We want to make a wired mechanical keyboard for programmers who type all day, about 500 a year. They want the usual character keys at the normal 19.05 mm spacing, plus at least 30 command keys in a second colour that they can assign themselves. Any number of keys held together must register with no false presses. It has to fit a 460 x 220 mm keyboard tray. I want a palm rest built in, at least 55 mm deep, with its front edge no more than 25 mm above the desk. Nothing but keys should show on top: no screws, no joints.

Our buyers insist on the click switch with the rectangular stem, so we buy that in. It clips into a 15.5 x 12.8 mm hole in sheet 1.1 to 1.3 mm thick. The stem has a 4.5 x 2.2 mm socket, 4.5 mm deep, for the cap. It travels 3.5 mm and peaks at 0.6 N. Every key should need between 0.5 and 0.75 N, wherever it's struck, and in normal typing the two ends of the space bar should stay within 1 mm of each other. Owners pull caps off to clean, with the case shut, and nothing else may come loose. The cable is detachable USB-C, with a plug body up to 12.35 x 6.5 mm.

It should feel and sound solid, not hollow. People lean on the rest with both palms, say 100 N, and hit the space bar with 20 N. A 10 N sideways push shouldn't move it on the desk, but keep it under 3.7 kg, because people carry it between home and work. It lives in dry offices. Build cost should stay under 300 euros, and moulds and other tooling under 50,000 euros in total. How you make it and who makes it is up to you.

## Design

**Fitting the keys into 460 mm**

The usual full-size arrangement, with separate cursor and number blocks, is 22.5 key pitches wide. That is 429 mm, or about 465 mm with 17 mm borders and running room, so it misses the tray. One closed block of six rows, each 20 pitches long, takes 381 x 114.3 mm and holds 88 keys: 49 black character keys and 39 grey ones, the space bar included. The bar is nine pitches wide and lies under the letter keys, so either thumb finds it.

The window is 383 x 116.5 mm. With a 62 mm palm rest in front and 17 mm borders elsewhere, the case measures 417 x 195.5 mm.

**Heavy enough to stay, light enough to carry**

With rubber on a desk at an assumed friction of 0.5, a 10 N push needs at least 2 kg. A moulded ABS case of the same volume would bring the keyboard to about 1.8 kg, which holds only 9 N. It would also need two large moulds for 500 sets a year. Die-casting has the same tooling problem. I choose aluminium 6061, milled from plate and anodised, which needs no mould.

The keys slope by 3 degrees. A flat-bottomed case on taller rear feet would do that, but with 3 mm of floor under the board it would be 23 mm thick in front, which with feet comes close to the 25 mm limit. At about 2.7 kg it would hold 13 N, a thin margin on an assumed friction. I make the bottom case a solid wedge instead, 20 mm in front with the top case on. The keyboard comes to 3.3 kg and holds about 0.5 x 3.3 x 9.81 = 16 N.

That counts on a hollow palm rest; a solid one would bring it to about 3.8 kg, over the limit. A 385 x 36 mm pocket, 10 mm high in the top case and 4 mm deep in the bottom case, removes 0.5 kg. Its roof is 3 mm thick. With all 100 N on a strip 36 mm wide across the 36 mm span, the stress is (100 x 36 / 4) / (36 x 3² / 6) = 17 MPa, against a yield of about 275 MPa.

**A top with nothing on it**

The top case is one piece, palm rest included; a separate rest would show a joint. Every screw enters from below into a blind thread. The shallowest skin is over the plate screws, where 8 mm of metal is drilled 6.4 mm deep and 1.6 mm remains. The joint between the halves runs round the sides, 13 mm below the top. A 0.8 mm lip on the bottom case locates it with 0.1 mm of play a side.

**The plate that carries the switches**

The switches could clip into a thin web milled in the top case, but a cutter leaves round corners in 88 holes that need square ones. A separate plate, laser-cut from 1.2 mm stainless 304, has square corners and needs no tool. Steel is also nearly three times as stiff as aluminium at the same thickness, and the switch fixes the thickness. It is blackened because it shows between the caps. Twelve M3 screws hold it under the top case.

A 20 N blow on the space bar lands 14.4 mm behind the line of the front screws. Across the next row only 3.55 mm of steel remains between switch holes. Taking a strip one screw pitch (72 mm) wide, the stress there is about 70 MPa, against a yield of about 205 MPa.

**Keeping wide keys level**

A press on the end of a key two pitches wide tilts the cap and can jam the stem. A second switch under the cap would guide it, but two springs need 1.2 N and the limit is 0.75 N. So all 20 keys of two pitches or more get a wire stabiliser. Under each end an insert slides in a clip on the plate, and a 1.4 mm spring wire joins the two inserts, so that pushing one down pulls the other down.

The play decides whether this works. Too little pinches the wire in the moulded parts, and too much lets the stem tilt first. The wire has 0.1 mm up and down in the clip and 0.15 mm in the insert. On the space bar that gives 0.25 mm between the inserts, and the long wire twists by about 0.15 mm under a thumb at the end. Over the bar's full length this makes about 0.5 mm.

The insert's base is 7.2 mm wide and the collar above it opens only 5.6 mm. When a cap is pulled off, the insert stops there and stays on the plate with its wire.

**Caps, and the tooling budget**

Caps are moulded in ABS with 1.7 mm walls, and stand 0.85 mm apart. A post with six small crush ribs grips the stem; its core has 0.2 mm of play, so only the ribs have to be tuned to fit. At full travel the cap's rim is still 3.3 mm above the plate.

Six cap widths cover all 88 keys. Black and grey one-pitch caps share a mould, and one clip and one insert serve every stabiliser, space bar included. All but the space bar use mould inserts in one quick-change frame. Clips in acetal and inserts in nylon are flat profiles moulded on their side, so only the clip's collar needs a slide.

**Board, plug and the space below**

Each switch has its own diode in a matrix of 6 by 18 lines. That blocks false paths, and needs 24 controller lines where separate wiring would need 88. The model has only the bare board; the circuit isn't drawn yet. A 3 mm hole in the base lets a pin reach the reset button, which starts the loader for new key assignments.

The board's top lies level with the joint between the case halves, 5 mm below the plate's top. A tongue at the rear is screwed to the top case on both sides of the USB-C socket, so the plug pulls on the case and not on 176 solder joints. The opening is 13.5 x 8.5 mm.

The switch pins end 3.7 mm above the case floor. A 3 mm foam sheet fills most of that gap to damp the hollow sound. The floor is 3.2 mm thick at its thinnest beneath the board, and the front edge stands 22 mm above the desk.

**Bought parts**

87 switches with a 0.6 N peak and one with 0.7 N for the space bar; 12 M3 x 6, eight M3 x 10 and two M2 x 6 screws; four 20 mm adhesive rubber feet; the electronic components. The case screws' heads all seat at one level, so one length serves front and rear despite the wedge.

**Order of assembly**

1. Slide inserts onto each greased wire, stand them on the plate and snap the clips over them.
2. Snap in the switches, the 0.7 N one under the space bar, then screw the plate under the top case, finger-tight.
3. Put the tested board on the pins. Tighten the plate screws, then the board screws, and only then solder, so that no joint is strained.
4. Stick the foam into the bottom case and screw the case shut.
5. Stick on the feet, press the caps straight down and test every key.

**Check against the brief**

- Keys: met, 49 character and 39 grey keys at 19.05 mm. Assigning them is left to the firmware, to be tested.
- Tray: met for the keyboard itself, 417 x 197 mm as it stands on its slope; the cable's plug sticks out behind that, with 23 mm of tray left. If plug and cable bend need more, the plug must be angled.
- Palm rest: met, 62 mm deep, front edge 22 mm high.
- Plain top: met.
- Mass: met, 3.3 kg.
- 100 N on the palms: met. The roof sees 17 MPa; the top case's front wall, taken alone as a beam between the front feet, sees 26 MPa.
- 20 N on the space bar: met for the plate, and for the cap as drawn at about 9 MPa, where ABS yields at about 40 MPa; the bought switch's own floor is to be tested.
- 10 N push: 16 N by estimate, to be tested on real desks.
- Key force: 0.59 N on the space bar by estimate. It weighs about 11 g, which would take 0.11 N off the usual switch's 0.6 N and leave 0.49 N, just too little. So the bar's switch is bought with a stronger return spring that lifts its peak to 0.7 N. That leaves 0.7 - 0.11 = 0.59 N, to be measured on the first bars. Wide keys struck near an end are estimated at up to 0.7 N, to be tested.
- Space bar level: met, about 0.5 mm.
- Caps off with the case shut: the inserts are held; the pull-off force is to be tested.
- False presses: blocked by the diodes, to be tested on the first boards.
- Any number of keys held: open; the firmware must report them all, not just the six of USB's basic report.
- USB-C plug: met, the 12.35 x 6.5 mm body passes the 13.5 x 8.5 mm opening.
- Solid sound: to be tested. The palm rest's pocket is empty, and needs foam if it rings.
- Cost: not costed. The 300 euros a keyboard and the 50,000 euros of tooling both need quotes before release. The laser-cut plate, the shared mould frame and the single clip and insert serve them; the milled case saves moulds but adds machining to every keyboard.

Weak spots: late in the stroke, from about 2.8 mm down by estimate, the stem of a wide key struck at its end may tilt before the wire takes over. Keys of 1.75 pitches have no stabiliser. If an end takes over 0.75 N, the wire's play must shrink, or the 1.75-pitch keys must get stabilisers. The plate is screwed only along its front and rear edges, 124 mm apart, so its middle relies on the soldered board for stiffness; its sag has to be worked out before release. Nothing is sealed against a spilled drink; dry offices need no seal, but the buyer has to be asked about spills.

design.py (build123d, millimetres) builds the pieces and their assembly, and ends with product, the parts list, where each made piece names the folder of its shop programs. Its other words: bodies: what moves as one, the first standing still; joins: how the copies of a body hold; joints: a tree, each at 0 in the pose drawn; stops: copies that meet at the end of a range; loops: pins that close a linkage; order: each copy with the way it comes from, and how far; show: about six seconds of the product at work; along: threaded on before the wire is fixed; carries: the load of its use; yearly: how many are made in a year; spec: the ratings, loads, sizes and flows of such a product.

FILE: design.py
"""88-key mechanical keyboard in a milled case with a wrist rest.

Case, plate and board share one frame: its origin is the middle of the key field, on top of the switch plate.
"""
from collections import Counter, namedtuple
from itertools import accumulate
from math import asin, cos, degrees, radians, sin, tan

from build123d import *


# Layout, from the rear row: widths of the grey keys in pitches, B for a black key of one pitch
PITCH = 19.05
B = "black"
ROWS = [[2] * 10,
        [2, *[B] * 16, 2],
        [2, 1.5, *[B] * 12, 1, 1.5, 2],
        [2, 1.75, *[B] * 11, 2, 1.25, 2],
        [1, 1.25, 2, *[B] * 10, 2, 1.25, 1.25, 1.25],
        [1, 1, 1, 1.75, 9, 1.75, 1, 1, 1, 1.5]]
BAR = max(ROWS[-1])
FIELD_L, FIELD_W = sum(ROWS[0]) * PITCH, len(ROWS) * PITCH

# Case
WINDOW_L, WINDOW_W = 383, 116.5
WINDOW_R = 1.5  # a milled window has round corners
BORDER, WRIST_REST, CORNER_R, EDGE_BREAK = 17, 62, 0.5, 0.3
CASE_L = WINDOW_L + 2 * BORDER
FRONT, REAR = -WINDOW_W / 2 - WRIST_REST, WINDOW_W / 2 + BORDER
CASE_W, CASE_Y = REAR - FRONT, (REAR + FRONT) / 2
SLOPE, FRONT_H = 3, 20  # typing angle and height of the front face
TOP_Z, BOARD_TOP_Z, FLOOR_Z = 8, -5, -12
SEAM_Z = BOARD_TOP_Z  # the board's tongue is screwed flat to the top case's seam face
TOE_Z = TOP_Z - FRONT_H
HEEL_Z = TOE_Z - CASE_W * tan(radians(SLOPE))
POCKET_R = 6
REBATE_L, REBATE_W = 391, 134  # takes the plate and the bottom case's lip
LIP_H, LIP_PLAY = 0.8, 0.2
WELL_L, WELL_W = 385, 118  # room for the board
HOLLOW_W, HOLLOW_Y, HOLLOW_TOP_Z, HOLLOW_FLOOR_Z = 36, -90, 5, -9  # lightens the wrist rest
BAY_L, BAY_WALL = 34, 2  # room for the board's tongue
PORT_L, PORT_RELIEF = 13.5, 1.5  # passes a USB-C plug body of 12.35 x 6.5 and clears the socket's legs
RESET_AT, RESET_D = (38, 46), 3  # pin hole under the reset button
FOOT_D, FOOT_H, FOOT_SEAT_D, FOOT_SINK, FOOT_INSET = 20, 3, 20.5, 1, (30, 14)
FOAM_T, FOAM_HOLE_D = 3, 12

# Screws, all from below; a blind thread is its size, tap drill, tapped depth and drilled depth
Thread = namedtuple("Thread", "d drill tapped drilled")
PLATE_THREAD, CASE_THREAD, BOARD_THREAD = Thread(3, 2.5, 5.6, 6.4), Thread(3, 2.5, 7, 8.5), Thread(2, 1.6, 5.2, 6.4)
PLATE_SCREW_L, CASE_SCREW_L, BOARD_SCREW_L = 6, 10, 6
CLEARANCE_D, COUNTERBORE_D, HEAD_SEAT_Z = 3.4, 6, -9
PLATE_SCREW_PITCH, PLATE_SCREW_Y, PLATE_SCREWS_A_SIDE = 72, 62, 6
CASE_SCREW_PITCH, CASE_SCREW_INSET, CASE_SCREWS_A_SIDE = 132, 4.5, 4
BOARD_SCREW_X, BOARD_SCREW_INSET = 9, 3  # one on each side of the USB socket

# Plate and board
PLATE_L, PLATE_W, PLATE_T, PLATE_HOLE_D = REBATE_L - 1, REBATE_W - 1, 1.2, 3.6
BOARD_T, BOARD_R, BOARD_HOLE_D = 1.6, 5, 2.4
TONGUE_L, TONGUE_END = BAY_L - 6, REAR - BAY_WALL - 1

# Standard faces of the Alps-type rectangular-stem switch: plate cut-out, cap mount and pins
CUTOUT, MOUNT, MOUNT_DEPTH, TRAVEL = (15.5, 12.8), (4.5, 2.2), 4.5, 3.5
PINS, PIN, PIN_HOLE_D = [(2.5, 4.5), (-2.5, 4)], (1.2, 0.5, 3.3), 1.5
FLANGE, HOUSING, HOUSING_H, HOUSING_TAPER = (17.2, 14, 0.9), (14, 13), 6, 7
STEM, STEM_TOP_Z, STEM_FOOT, STEM_FOOT_H = (7.4, 4.6), 10, (9.4, 4.6), 4.5
SWITCH_PLAY, LATCH, LATCH_W, LATCH_H = 0.1, 0.45, 8, 2.5

# Caps; a section is height, inset from the base, bow of the sides, corner radius
CAP_GAP, CAP_EDGE_R = 0.85, 0.4
CAP_SECTIONS = [(0, 0, 0, 0.5), (6, 1, 0.25, 1.4), (11.5, 2.8, 0.6, 2.5)]
DISH_R, DISH_Z = 36, 10.6
CAP_WALL, RIB_T, DRAFT = 1.7, 1, 0.5
POST_H, SHOULDER, LEAD_IN = 3.2, (7, 4.2), 0.3
CORE_PLAY, CRUSH_R, GRIP = 0.2, 0.25, 0.1  # a post's core clears its socket; only its crush ribs are tight
CAP_Z, ROOF_Z = STEM_TOP_Z - POST_H, DISH_Z - CAP_WALL

# Stabilisers: under each end of a wide key an insert slides in a clip, and a wire couples the two
STAB_X = {2: 11.5, BAR: 4 * PITCH}  # clips and inserts, from the key's middle
WIRE_D, WIRE_BEND_R = 1.4, 2.8
WIRE_ARM, WIRE_ANGLE, WIRE_OUTSET, WIRE_END = 9, 30, 5.5, 8
GROOVE_PLAY = 0.2  # fore and aft in the clip, a moulded running fit
NOSE_PLAY, SLOT_PLAY = 0.1, 0.15
GROOVE_W, GROOVE_H, SLOT_W, SLOT_L = WIRE_D + GROOVE_PLAY, WIRE_D + NOSE_PLAY, WIRE_D + SLOT_PLAY, 3.4
PIVOT_Y, PIVOT_Z = -8.4, GROOVE_H / 2
HOOK_Y = PIVOT_Y + WIRE_ARM * cos(radians(WIRE_ANGLE))
HOOK_Z = PIVOT_Z + WIRE_ARM * sin(radians(WIRE_ANGLE))
WIRE_SWING = WIRE_ANGLE - degrees(asin((HOOK_Z - TRAVEL - PIVOT_Z) / WIRE_ARM))
INSERT_T, NECK_W, BASE_W, BASE_H, PEG_H = 2, 5.2, 7.2, 2.5, 3.8
SOCKET, SOCKET_H, SOCKET_WALL, SOCKET_R, SOCKET_FLARE = (4, INSERT_T + CORE_PLAY), 3.4, 1.2, 0.3, 0.6
NECK_PLAY, END_PLAY = 0.4, 0.8  # in the collar: fore and aft against slewing, and along the key for its shrinkage
GUIDE = (NECK_W + NECK_PLAY, INSERT_T + END_PLAY)
OVERTRAVEL = 0.3  # an insert's base meets the collar only when the cap is pulled off
COLLAR_Z, COLLAR_H, COLLAR_WALL = BASE_H + TRAVEL + OVERTRAVEL, 2, 1
CLIP_T, CLIP_WALL, CLIP_EAR = GUIDE[1] + 2 * COLLAR_WALL, 0.9, 1.6
LEG_T, LEG_PLAY, LEG_PINCH, BARB, BARB_H = 1.2, 0.1, 0.04, 0.45, 2
LEG_Y = BASE_W / 2 + LEG_PLAY + BARB  # the legs' inner faces; their barbs pass the insert's base
LEG_HOLE = (CLIP_T + 2 * LEG_PLAY, 2)
LEG_HOLE_Y = LEG_Y + LEG_PINCH + LEG_HOLE[1] / 2  # the legs pinch the plate between their holes

Key = namedtuple("Key", "n row x y units cap")
Stabiliser = namedtuple("Stabiliser", "key place wire inserts")


def lay_out():
    """Every key in reading order, with the name of its cap."""
    keys, caps = [], Counter()
    for row, entries in enumerate(ROWS):
        widths = [1 if entry == B else entry for entry in entries]
        for entry, units, right in zip(entries, widths, accumulate(widths)):
            cap = {B: "Black cap", BAR: "Space bar"}.get(entry, f"Grey cap {units}u")
            caps[cap] += 1
            x, y = (right - units / 2) * PITCH - FIELD_L / 2, FIELD_W / 2 - (row + 0.5) * PITCH
            keys.append(Key(len(keys) + 1, row, x, y, units, f"{cap}-{caps[cap]}"))
    return keys


def two_rows(count, pitch, front, rear):
    return [((i - (count - 1) / 2) * pitch, y) for y in (front, rear) for i in range(count)]


KEYS = lay_out()
WIDE_KEYS = [k for k in KEYS if k.units in STAB_X]
SPACE = WIDE_KEYS[-1]
OTHER_KEYS = [k for k in KEYS if k != SPACE]
STAB_PLACES = {k: Pos(k.x, k.y) * Rot(0, 0, 180 if k == SPACE else 0) for k in WIDE_KEYS}  # the bar's wire lies behind it
STAB_ENDS = [place * Pos(side * STAB_X[k.units]) for k, place in STAB_PLACES.items() for side in (-1, 1)]
LEG_PLACES = [end * Pos(0, side * LEG_HOLE_Y) for side in (-1, 1) for end in STAB_ENDS]
PLATE_SCREWS = two_rows(PLATE_SCREWS_A_SIDE, PLATE_SCREW_PITCH, -PLATE_SCREW_Y, PLATE_SCREW_Y)
CASE_SCREWS = two_rows(CASE_SCREWS_A_SIDE, CASE_SCREW_PITCH, FRONT + CASE_SCREW_INSET, REAR - CASE_SCREW_INSET)
BOARD_SCREWS = [(side * BOARD_SCREW_X, TONGUE_END - BOARD_SCREW_INSET) for side in (-1, 1)]
TAPPED = [(PLATE_THREAD, PLATE_SCREWS, 0), (CASE_THREAD, CASE_SCREWS, SEAM_Z), (BOARD_THREAD, BOARD_SCREWS, SEAM_Z)]

# The case's sloping underside, the feet on it, and the keyboard's place on the desk
UNDERSIDE = Pos(0, CASE_Y, (TOE_Z + HEEL_Z) / 2) * Rot(-SLOPE, 0, 0)
FEET = two_rows(2, CASE_L - 2 * FOOT_INSET[0], FOOT_INSET[1] - CASE_W / 2, CASE_W / 2 - FOOT_INSET[1])
DECK = Pos(0, 0, FOOT_H - FOOT_SINK) * UNDERSIDE.inverse()
ON_EDGE = Plane.YZ.location
ABOVE, BELOW = (Align.CENTER, Align.CENTER, Align.MIN), (Align.CENTER, Align.CENTER, Align.MAX)


def level(z):
    return Plane.XY.offset(z)


def make_top_case():
    with BuildPart() as case:
        with BuildSketch(level(SEAM_Z)):
            with Locations((0, CASE_Y)):
                RectangleRounded(CASE_L, CASE_W, CORNER_R)
            RectangleRounded(WINDOW_L, WINDOW_W, WINDOW_R, mode=Mode.SUBTRACT)
        extrude(amount=TOP_Z - SEAM_Z)
        seam, *_, top = case.faces().sort_by(Axis.Z)
        chamfer(top.edges() + seam.outer_wire().edges(), EDGE_BREAK)
        with BuildSketch():
            RectangleRounded(REBATE_L, REBATE_W, POCKET_R)
        extrude(amount=SEAM_Z, mode=Mode.SUBTRACT)
        with BuildSketch(level(SEAM_Z)):
            Rectangle(PORT_L, CASE_W, align=(Align.CENTER, Align.MIN))
        extrude(amount=PORT_RELIEF, mode=Mode.SUBTRACT)
        with BuildSketch(level(HOLLOW_TOP_Z)), Locations((0, HOLLOW_Y)):
            RectangleRounded(WELL_L, HOLLOW_W, POCKET_R)
        extrude(amount=SEAM_Z - HOLLOW_TOP_Z, mode=Mode.SUBTRACT)
        for thread, places, z in TAPPED:
            with Locations(level(z)), Locations(*places):
                Cylinder(thread.d / 2, thread.tapped, align=ABOVE, mode=Mode.SUBTRACT)
                Cylinder(thread.drill / 2, thread.drilled, align=ABOVE, mode=Mode.SUBTRACT)
    return case.part


def make_bottom_case():
    with BuildPart() as case:
        with BuildSketch(level(SEAM_Z)), Locations((0, CASE_Y)):
            RectangleRounded(CASE_L, CASE_W, CORNER_R)
        extrude(amount=HEEL_Z)
        split(bisect_by=Plane(UNDERSIDE))
        underside, *_, seam = case.faces().sort_by(Axis.Z)
        chamfer(underside.edges() + seam.edges(), EDGE_BREAK)
        with BuildSketch(level(SEAM_Z)):
            RectangleRounded(REBATE_L - LIP_PLAY, REBATE_W - LIP_PLAY, POCKET_R)
        extrude(amount=LIP_H)
        with BuildSketch(level(FLOOR_Z)):
            RectangleRounded(WELL_L, WELL_W, POCKET_R)
            RectangleRounded(BAY_L, REAR - BAY_WALL, POCKET_R, align=(Align.CENTER, Align.MIN))
            Rectangle(PORT_L, CASE_W, align=(Align.CENTER, Align.MIN))
        with BuildSketch(level(HOLLOW_FLOOR_Z)), Locations((0, HOLLOW_Y)):
            RectangleRounded(WELL_L, HOLLOW_W, POCKET_R)
        extrude(amount=-FLOOR_Z, mode=Mode.SUBTRACT)
        with Locations(level(HEAD_SEAT_Z)), Locations(*CASE_SCREWS):
            Hole(CLEARANCE_D / 2)
            Cylinder(COUNTERBORE_D / 2, -HEEL_Z, align=BELOW, mode=Mode.SUBTRACT)
        with Locations(RESET_AT):
            Hole(RESET_D / 2)
        with Locations(UNDERSIDE), Locations(*FEET):
            Cylinder(FOOT_SEAT_D / 2, 2 * FOOT_SINK, mode=Mode.SUBTRACT)
    return case.part


def make_switch_plate():
    with BuildPart() as plate:
        with BuildSketch():
            RectangleRounded(PLATE_L, PLATE_W, POCKET_R)
            with Locations(*[(k.x, k.y) for k in KEYS]):
                Rectangle(*CUTOUT, mode=Mode.SUBTRACT)
            with Locations(*LEG_PLACES):
                Rectangle(*LEG_HOLE, mode=Mode.SUBTRACT)
            with Locations(*PLATE_SCREWS):
                Circle(PLATE_HOLE_D / 2, mode=Mode.SUBTRACT)
        extrude(amount=-PLATE_T)
    return plate.part


def make_circuit_board():
    """The bare board; it hangs on the soldered switch pins, and is screwed to the case beside its USB-C socket."""
    with BuildPart() as board:
        with BuildSketch() as outline:
            Rectangle(FIELD_L, FIELD_W)
            Rectangle(TONGUE_L, TONGUE_END, align=(Align.CENTER, Align.MIN))  # carries the USB-C socket
            fillet(outline.vertices(), BOARD_R)
            with Locations(*[(k.x, k.y) for k in KEYS]), Locations(*PINS):
                Circle(PIN_HOLE_D / 2, mode=Mode.SUBTRACT)
            with Locations(*BOARD_SCREWS):
                Circle(BOARD_HOLE_D / 2, mode=Mode.SUBTRACT)
        extrude(amount=BOARD_T)
    return board.part


def make_damping_sheet():
    with BuildPart() as sheet:
        with BuildSketch():
            RectangleRounded(FIELD_L, FIELD_W, POCKET_R)
            with Locations(RESET_AT):
                Circle(FOAM_HOLE_D / 2, mode=Mode.SUBTRACT)
        extrude(amount=FOAM_T)
    return sheet.part


def cap_form(units, wall=0):
    """A cap's solid form, from its square base to its dished cushion top; with wall, the hollow inside it."""
    with BuildPart() as form:
        for z, inset, bow, corner in CAP_SECTIONS:
            x, y = ((size * PITCH - CAP_GAP) / 2 - inset - bow - wall for size in (units, 1))
            corners = [(x, y), (x, -y), (-x, -y), (-x, y)]
            with BuildSketch(level(z)) as section:
                with BuildLine():
                    for a, b in zip(corners, corners[1:] + corners[:1]):
                        SagittaArc(a, b, bow) if bow else Line(a, b)
                make_face()
                fillet(section.vertices(), corner)
        loft()
        if wall:
            split(bisect_by=level(DISH_Z - wall), keep=Keep.BOTTOM)
            fillet(form.faces().sort_by(Axis.Z)[-1].edges(), CAP_EDGE_R)
        else:
            with BuildSketch(level(DISH_Z + DISH_R)):
                SlotOverall((units - 1) * PITCH + 2 * DISH_R, 2 * DISH_R)
                split(bisect_by=Plane.XZ)
            revolve(axis=Axis((0, 0, DISH_Z + DISH_R), (1, 0, 0)), mode=Mode.SUBTRACT)
            fillet(form.edges(Select.NEW).filter_by(GeomType.BSPLINE), CAP_EDGE_R)
    return form.part


def ribbed_post(socket, height, side_pitch=0):
    """A post for that socket, standing on its tip: a crush rib on each end and, with side_pitch, two on each side."""
    along, across = (size + GRIP - 2 * CRUSH_R for size in socket)
    ends, sides = (along, 0, 2, 1), (side_pitch, across, 2, 2)
    with BuildPart() as post:
        Box(*(size - CORE_PLAY for size in socket), height, align=ABOVE)
        chamfer(post.edges().group_by(Axis.Z)[0], LEAD_IN)
        for grid in (ends, sides) if side_pitch else (ends,):
            with Locations(level(3 * LEAD_IN)), GridLocations(*grid):
                Cone(CRUSH_R / 4, CRUSH_R, 2 * LEAD_IN, align=BELOW)
                Cylinder(CRUSH_R, height - 3 * LEAD_IN, align=ABOVE)
    return post.part


def cap_fittings(units):
    """What hangs from a cap's roof: the post, and a wide cap's sockets for its inserts."""
    top, rib_pitch = ROOF_Z + CAP_WALL / 2, MOUNT[0] - RIB_T
    with BuildPart() as fittings:
        add(ribbed_post(MOUNT, POST_H, rib_pitch))
        with BuildSketch(level(POST_H)):  # shoulders that bear on the stem's top
            Rectangle(*(size - CORE_PLAY for size in MOUNT))
            Rectangle(SHOULDER[0], RIB_T)
            with GridLocations(rib_pitch, 0, 2, 1):
                Rectangle(RIB_T, SHOULDER[1])
        extrude(amount=top - POST_H, taper=-DRAFT)
        if units in STAB_X:
            with BuildSketch(level(ROOF_Z - SOCKET_H)), GridLocations(2 * STAB_X[units], 0, 2, 1):
                RectangleRounded(*(size + 2 * SOCKET_WALL for size in SOCKET), SOCKET_WALL, rotation=90)
            extrude(amount=top - ROOF_Z + SOCKET_H, taper=-DRAFT)
            with BuildSketch(level(ROOF_Z - SOCKET_H)), GridLocations(2 * STAB_X[units], 0, 2, 1):
                RectangleRounded(*SOCKET, SOCKET_R, rotation=90)
            extrude(amount=SOCKET_H, mode=Mode.SUBTRACT)
            chamfer(fittings.edges(Select.LAST).group_by(Axis.Z)[0], SOCKET_FLARE)
    return fittings.part


def make_cap(units):
    with BuildPart() as cap:
        add(cap_form(units))
        add(cap_form(units, CAP_WALL), mode=Mode.SUBTRACT)
        add(cap_fittings(units))
        fillet(cap.edges(Select.NEW), CAP_EDGE_R)
    return cap.part


def make_wire(units):
    """Its long side is the x axis; both ends turn inward, into the inserts."""
    x = STAB_X[units] + WIRE_OUTSET
    with BuildPart() as wire:
        with BuildLine():
            FilletPolyline((x - WIRE_END, WIRE_ARM), (x, WIRE_ARM), (x, 0), (-x, 0), (-x, WIRE_ARM),
                           (WIRE_END - x, WIRE_ARM), radius=WIRE_BEND_R)
        with BuildSketch(Plane.YZ.offset(x - WIRE_END)), Locations((WIRE_ARM, 0)):
            Circle(WIRE_D / 2)
        sweep()
    return wire.part


def make_wire_clip():
    """A collar that guides the insert, on two legs that spread and snap under the plate; its nose holds the wire down."""
    outer, tip, nose = LEG_Y + LEG_T, -PLATE_T - BARB_H, PIVOT_Y - GROOVE_W / 2 - CLIP_WALL
    with BuildPart() as clip:
        with BuildSketch() as profile:
            Polygon((0, COLLAR_Z), (LEG_Y, COLLAR_Z), (LEG_Y, -PLATE_T), (LEG_Y - BARB, -PLATE_T),
                    (LEG_Y - BARB, -PLATE_T - LEAD_IN), (LEG_Y + LEAD_IN, tip), (outer, tip), (outer, 0),
                    (outer + CLIP_EAR, 0), (outer + CLIP_EAR, CLIP_WALL), (outer, CLIP_WALL),
                    (outer, COLLAR_Z + COLLAR_H), (0, COLLAR_Z + COLLAR_H), align=None)
            mirror(about=Plane.YZ)
            with Locations((nose, 0)):
                Rectangle(-nose - outer, GROOVE_H + CLIP_WALL, align=Align.MIN)
            with Locations((PIVOT_Y, 0)):
                SlotOverall(2 * GROOVE_H, GROOVE_W, rotation=90, mode=Mode.SUBTRACT)
                RegularPolygon(GROOVE_W / 2 + LEAD_IN, 4, mode=Mode.SUBTRACT)  # the groove's lead-in
            fillet(profile.vertices().filter_by(lambda v: v.Y > GROOVE_W), LEAD_IN)
        extrude(amount=CLIP_T / 2, both=True)
        with Locations(Plane.XZ.offset(-COLLAR_Z)):
            Box(*GUIDE, COLLAR_H, align=BELOW, mode=Mode.SUBTRACT)
    return clip.part


def make_cap_insert():
    """Alike fore and aft. Its base lands on the plate and is slotted for the wire; its peg bottoms in the cap's socket."""
    top = CAP_Z + ROOF_Z - TRAVEL
    with BuildPart() as insert:
        with BuildSketch():
            Rectangle(BASE_W, BASE_H, align=(Align.CENTER, Align.MIN))
            Rectangle(NECK_W, top - PEG_H, align=(Align.CENTER, Align.MIN))
            with Locations((0, HOOK_Z - TRAVEL)):
                SlotOverall(SLOT_L, SLOT_W, mode=Mode.SUBTRACT)
        extrude(amount=INSERT_T / 2, both=True)
        with Locations(Plane.XZ.offset(-top)):
            add(ribbed_post(SOCKET, PEG_H))
    return insert.part


def make_switch():
    """The bought switch's housing, which holds the return spring, click leaf and contacts."""
    with BuildPart() as switch:
        Box(*(size - SWITCH_PLAY for size in CUTOUT), -BOARD_TOP_Z, align=BELOW)
        Box(*FLANGE, align=ABOVE)
        with BuildSketch():
            Rectangle(*HOUSING)
        extrude(amount=HOUSING_H, taper=HOUSING_TAPER)
        with BuildSketch(Plane.XZ):  # a sprung latch at each end catches under the plate
            with Locations(((CUTOUT[0] - SWITCH_PLAY) / 2, -PLATE_T)):
                Polygon((0, -LATCH_H), (LATCH, 0), (0, 0), align=None)
            mirror(about=Plane.YZ)
        extrude(amount=LATCH_W / 2, both=True)
        with Locations(level(BOARD_TOP_Z)), Locations(*PINS):
            Box(*PIN, align=BELOW)
        with Locations(level(-TRAVEL)):  # the stem's guide, and the room whose roof and floor stop its foot
            for section, top in ((STEM, HOUSING_H), (STEM_FOOT, STEM_FOOT_H)):
                Box(*(size + SWITCH_PLAY for size in section), TRAVEL + top, align=ABOVE, mode=Mode.SUBTRACT)
    return switch.part


def make_stem():
    with BuildPart() as stem:
        Box(*STEM_FOOT, STEM_FOOT_H, align=ABOVE)
        Box(*STEM, STEM_TOP_Z, align=ABOVE)
        with Locations(level(STEM_TOP_Z)):
            Box(*MOUNT, MOUNT_DEPTH, align=BELOW, mode=Mode.SUBTRACT)
    return stem.part


def make_screw(d, length, head_d, head_h, crown_r, key):
    with BuildPart() as screw:
        Cylinder(head_d / 2, head_h, align=ABOVE)
        fillet(screw.edges().sort_by(Axis.Z)[-1], crown_r)
        Cylinder(d / 2, length, align=BELOW)
        with BuildSketch(level(head_h)):
            RegularPolygon(key / 2, 6, major_radius=False)
        extrude(amount=-0.6 * head_h, mode=Mode.SUBTRACT)
    return screw.part


def make_foot():
    with BuildPart() as foot:
        Cone(0.42 * FOOT_D, FOOT_D / 2, FOOT_H, align=BELOW)
    return foot.part


def caps(name, cap):
    return [DECK * Pos(k.x, k.y, CAP_Z) * cap for k in KEYS if k.cap.startswith(name + "-")]

if __name__ == "__main__":
    switch, stem, foot, unit_cap = make_switch(), make_stem(), make_foot(), make_cap(1)
    clip, insert, short_wire = make_wire_clip(), make_cap_insert(), make_wire(2)
    plate_screw = make_screw(PLATE_THREAD.d, PLATE_SCREW_L, head_d=5.7, head_h=1.65, crown_r=1.4, key=2)
    case_screw = make_screw(CASE_THREAD.d, CASE_SCREW_L, head_d=5.5, head_h=3, crown_r=0.3, key=2.5)
    board_screw = make_screw(BOARD_THREAD.d, BOARD_SCREW_L, head_d=3.8, head_h=2, crown_r=0.2, key=1.5)
    pivots = [DECK * place * Pos(0, PIVOT_Y, PIVOT_Z) * Rot(WIRE_ANGLE, 0, 0) for place in STAB_PLACES.values()]
    assembly = Compound(children=[
        DECK * make_top_case(),  # Top case-1
        DECK * make_bottom_case(),  # Bottom case-1
        DECK * make_switch_plate(),  # Switch plate-1
        DECK * Pos(0, 0, BOARD_TOP_Z - BOARD_T) * make_circuit_board(),  # Circuit board-1
        DECK * Pos(0, 0, FLOOR_Z) * make_damping_sheet(),  # Damping sheet-1
        *[DECK * Pos(k.x, k.y) * switch for k in OTHER_KEYS],  # Switch
        DECK * Pos(SPACE.x, SPACE.y) * switch,  # Bar switch-1
        *[DECK * Pos(k.x, k.y) * stem for k in OTHER_KEYS],  # Stem
        DECK * Pos(SPACE.x, SPACE.y) * stem,  # Bar stem-1
        *caps("Black cap", unit_cap),  # Black cap
        *caps("Grey cap 1u", unit_cap),  # Grey cap 1u
        *caps("Grey cap 1.25u", make_cap(1.25)),  # Grey cap 1.25u
        *caps("Grey cap 1.5u", make_cap(1.5)),  # Grey cap 1.5u
        *caps("Grey cap 1.75u", make_cap(1.75)),  # Grey cap 1.75u
        *caps("Grey cap 2u", make_cap(2)),  # Grey cap 2u
        *caps("Space bar", make_cap(BAR)),  # Space bar
        *[pivot * short_wire for pivot in pivots[:-1]],  # Short wire
        pivots[-1] * make_wire(BAR),  # Long wire-1
        *[DECK * end * ON_EDGE * clip for end in STAB_ENDS],  # Wire clip
        *[DECK * end * Pos(0, 0, TRAVEL) * ON_EDGE * insert for end in STAB_ENDS],  # Cap insert
        *[DECK * Pos(x, y, -PLATE_T) * Rot(180, 0, 0) * plate_screw for x, y in PLATE_SCREWS],  # Plate screw
        *[DECK * Pos(x, y, BOARD_TOP_Z - BOARD_T) * Rot(180, 0, 0) * board_screw for x, y in BOARD_SCREWS],  # Board screw
        *[DECK * Pos(x, y, HEAD_SEAT_Z) * Rot(180, 0, 0) * case_screw for x, y in CASE_SCREWS],  # Case screw
        *[Pos(x, y, FOOT_H) * foot for x, y in FEET],  # Foot
    ])


def on_deck(x, y, z, place=Pos()):
    return tuple((DECK * place * Pos(x, y, z)).position)


def copies(name, places):
    return [f"{name}-{i + 1}" for i in range(len(places))]


def put(names, way, travel=30):
    return {"put": names, "from": tuple(way), "travel": travel}


def typed(names, depths=(TRAVEL, 0)):
    return [{"move": {f"key {KEY_NUMBER[name]}": depth}, "seconds": 0.23} for name in names for depth in depths]


KEY_NUMBER = {"w": 32, "e": 33, "r": 34, "o": 39, "d": 50, "h": 53, "l": 56, "return": 59, "shift": 64, " ": SPACE.n}
UP, BACK = Plane(DECK).z_dir, Plane(DECK).y_dir
SWITCHES = dict(zip([*OTHER_KEYS, SPACE], [*copies("Switch", OTHER_KEYS), "Bar switch-1"]))
STEMS = dict(zip([*OTHER_KEYS, SPACE], [*copies("Stem", OTHER_KEYS), "Bar stem-1"]))
CLIPS, INSERTS = copies("Wire clip", STAB_ENDS), copies("Cap insert", STAB_ENDS)
WIRES = copies("Short wire", WIDE_KEYS[:-1]) + ["Long wire-1"]
STABILISERS = [Stabiliser(k, STAB_PLACES[k], WIRES[i], INSERTS[2 * i:2 * i + 2]) for i, k in enumerate(WIDE_KEYS)]
KEY_SWITCH = "rectangular-stem key switch with return spring, 3.5 mm travel, 0.6 N, 12 V 10 mA"
BAR_SWITCH = KEY_SWITCH.replace("0.6 N", "0.7 N")  # a stronger spring makes up for the space bar's weight
CASE = {"material": "aluminium 6061-T6", "finish": "#a2a4aa anodised aluminium"}
GREY = {"material": "ABS", "finish": "#91a2b0 plastic"}

product = {
    "name": "88-key mechanical keyboard with wrist rest",
    "yearly": 500,
    "pieces": {
        "Top case": {"folder": "top_case", **CASE},
        "Bottom case": {"folder": "bottom_case", **CASE},
        "Switch plate": {"folder": "switch_plate", "material": "stainless steel 304", "finish": "blackened steel"},
        "Circuit board": {"folder": "circuit_board", "material": "FR4", "finish": "green plastic"},  # solder mask
        "Damping sheet": {"folder": "damping_sheet", "material": "foam", "finish": "black foam"},
        "Black cap": {"folder": "cap_100", "material": "ABS", "finish": "#24282d plastic"},
        **{f"Grey cap {units}u": {"folder": f"cap_{100 * units:.0f}", **GREY} for units in (1, 1.25, 1.5, 1.75, 2)},
        "Space bar": {"folder": "space_bar", **GREY},
        "Short wire": {"folder": "short_wire", "material": "stainless spring steel 301", "finish": "stainless steel"},
        "Long wire": {"folder": "long_wire", "material": "stainless spring steel 301", "finish": "stainless steel"},
        "Wire clip": {"folder": "wire_clip", "material": "acetal (POM)", "finish": "black plastic"},
        "Cap insert": {"folder": "cap_insert", "material": "PA6", "finish": "white plastic"},
        "Switch": {"bought": KEY_SWITCH, "material": "PBT", "finish": "black plastic", "grams": 1.7},
        "Stem": {"bought": KEY_SWITCH, "material": "PA6", "finish": "white plastic", "grams": 0.3},
        "Bar switch": {"bought": BAR_SWITCH, "material": "PBT", "finish": "black plastic", "grams": 1.7},
        "Bar stem": {"bought": BAR_SWITCH, "material": "PA6", "finish": "white plastic", "grams": 0.3},
        "Plate screw": {"bought": f"ISO7380 M{PLATE_THREAD.d}x{PLATE_SCREW_L}"},
        "Board screw": {"bought": f"ISO4762 M{BOARD_THREAD.d}x{BOARD_SCREW_L}"},
        "Case screw": {"bought": f"ISO4762 M{CASE_THREAD.d}x{CASE_SCREW_L}"},
        "Foot": {"bought": f"FOOT {FOOT_D}x{FOOT_H}"},
    },
    "bodies": {
        "case": ["Bottom case-1"],
        **{f"key {k.n}": [STEMS[k], k.cap, *[i for s in STABILISERS if s.key == k for i in s.inserts]] for k in KEYS},
        **{f"wire {s.key.n}": [s.wire] for s in STABILISERS},
    },
    "joins": [
        *[[SWITCHES[k], "Switch plate-1", "snap"] for k in KEYS],
        *[[SWITCHES[k], "Circuit board-1", "solder"] for k in KEYS],
        *[[k.cap, STEMS[k], "press"] for k in KEYS],
        *[[name, "Switch plate-1", "snap"] for name in CLIPS],
        *[[name, s.key.cap, "press"] for s in STABILISERS for name in s.inserts],
        # Foam and feet stick by their own adhesive backing
        *[[name, "Bottom case-1", "glue"] for name in ["Damping sheet-1", *copies("Foot", FEET)]],
    ],
    "joints": [
        # The spring inside the bought switch holds each key up and returns it
        *[{"name": f"key {k.n}", "type": "slide", "on": "case", "moves": f"key {k.n}",
           "at": on_deck(k.x, k.y, HOUSING_H), "axis": tuple(-UP), "range": [0, TRAVEL]} for k in KEYS],
        # A wire's range is its key's stroke
        *[{"name": f"wire {k.n}", "type": "hinge", "on": "case", "moves": f"wire {k.n}",
           "at": on_deck(0, PIVOT_Y, PIVOT_Z, place), "axis": tuple(-Plane(place).x_dir), "range": [0, WIRE_SWING]}
          for k, place in STAB_PLACES.items()],
    ],
    "stops": [{"joint": f"key {k.n}", "at": depth, "between": [STEMS[k], SWITCHES[k]]}
              for k in KEYS for depth in (0, TRAVEL)],
    "loops": [{"between": [f"key {k.n}", f"wire {k.n}"], "type": "slot", "along": tuple(BACK),
               "at": on_deck(STAB_X[k.units], HOOK_Y, HOOK_Z, place), "axis": [1, 0, 0]} for k, place in STAB_PLACES.items()],
    "order": [
        {"put": ["Switch plate-1"]},
        # An insert is slid onto each end of a greased wire; the three stand on the plate, and the clips snap down over them
        *[step for s in STABILISERS for step in (
            {"group": f"stabiliser {s.key.n}", "steps": [{"put": [s.wire]}, *[
                {"put": [name], "path": [tuple(Plane(s.place).x_dir * inward * WIRE_OUTSET), tuple(UP * 30)]}
                for name, inward in zip(s.inserts, (1, -1))]]},
            put([f"@stabiliser {s.key.n}"], UP))],
        put(CLIPS, UP),
        put([*SWITCHES.values(), *STEMS.values()], UP),
        put(["Top case-1"], UP),
        put(copies("Plate screw", PLATE_SCREWS), -UP),
        put(["Circuit board-1"], -UP),  # it comes with its firmware loaded, and is soldered once its screws are tight
        put(copies("Board screw", BOARD_SCREWS), -UP),
        {"group": "tray", "steps": [{"put": ["Bottom case-1"]}, put(["Damping sheet-1"], UP)]},
        put(["@tray"], -UP),
        put(copies("Case screw", CASE_SCREWS), -UP),
        put(copies("Foot", FEET), (0, 0, -1)),
        put([k.cap for k in KEYS], UP),  # every cap is pressed straight down, a wide one onto its stem and both inserts
    ],
    "show": [*typed(["shift"], [TRAVEL]), *typed("h"), *typed(["shift"], [0]), *typed("ello world"), *typed(["return"])],
    "carries": [{"on": ["Top case-1"], "newtons": 100}],  # palms on the wrist rest
    "spec": {"size": [CASE_L, CASE_W, None], "grams": 3300, "volts": 5, "watts": 0.5,
             "loads": [{"on": SPACE.cap, "newtons": 20}]},
}
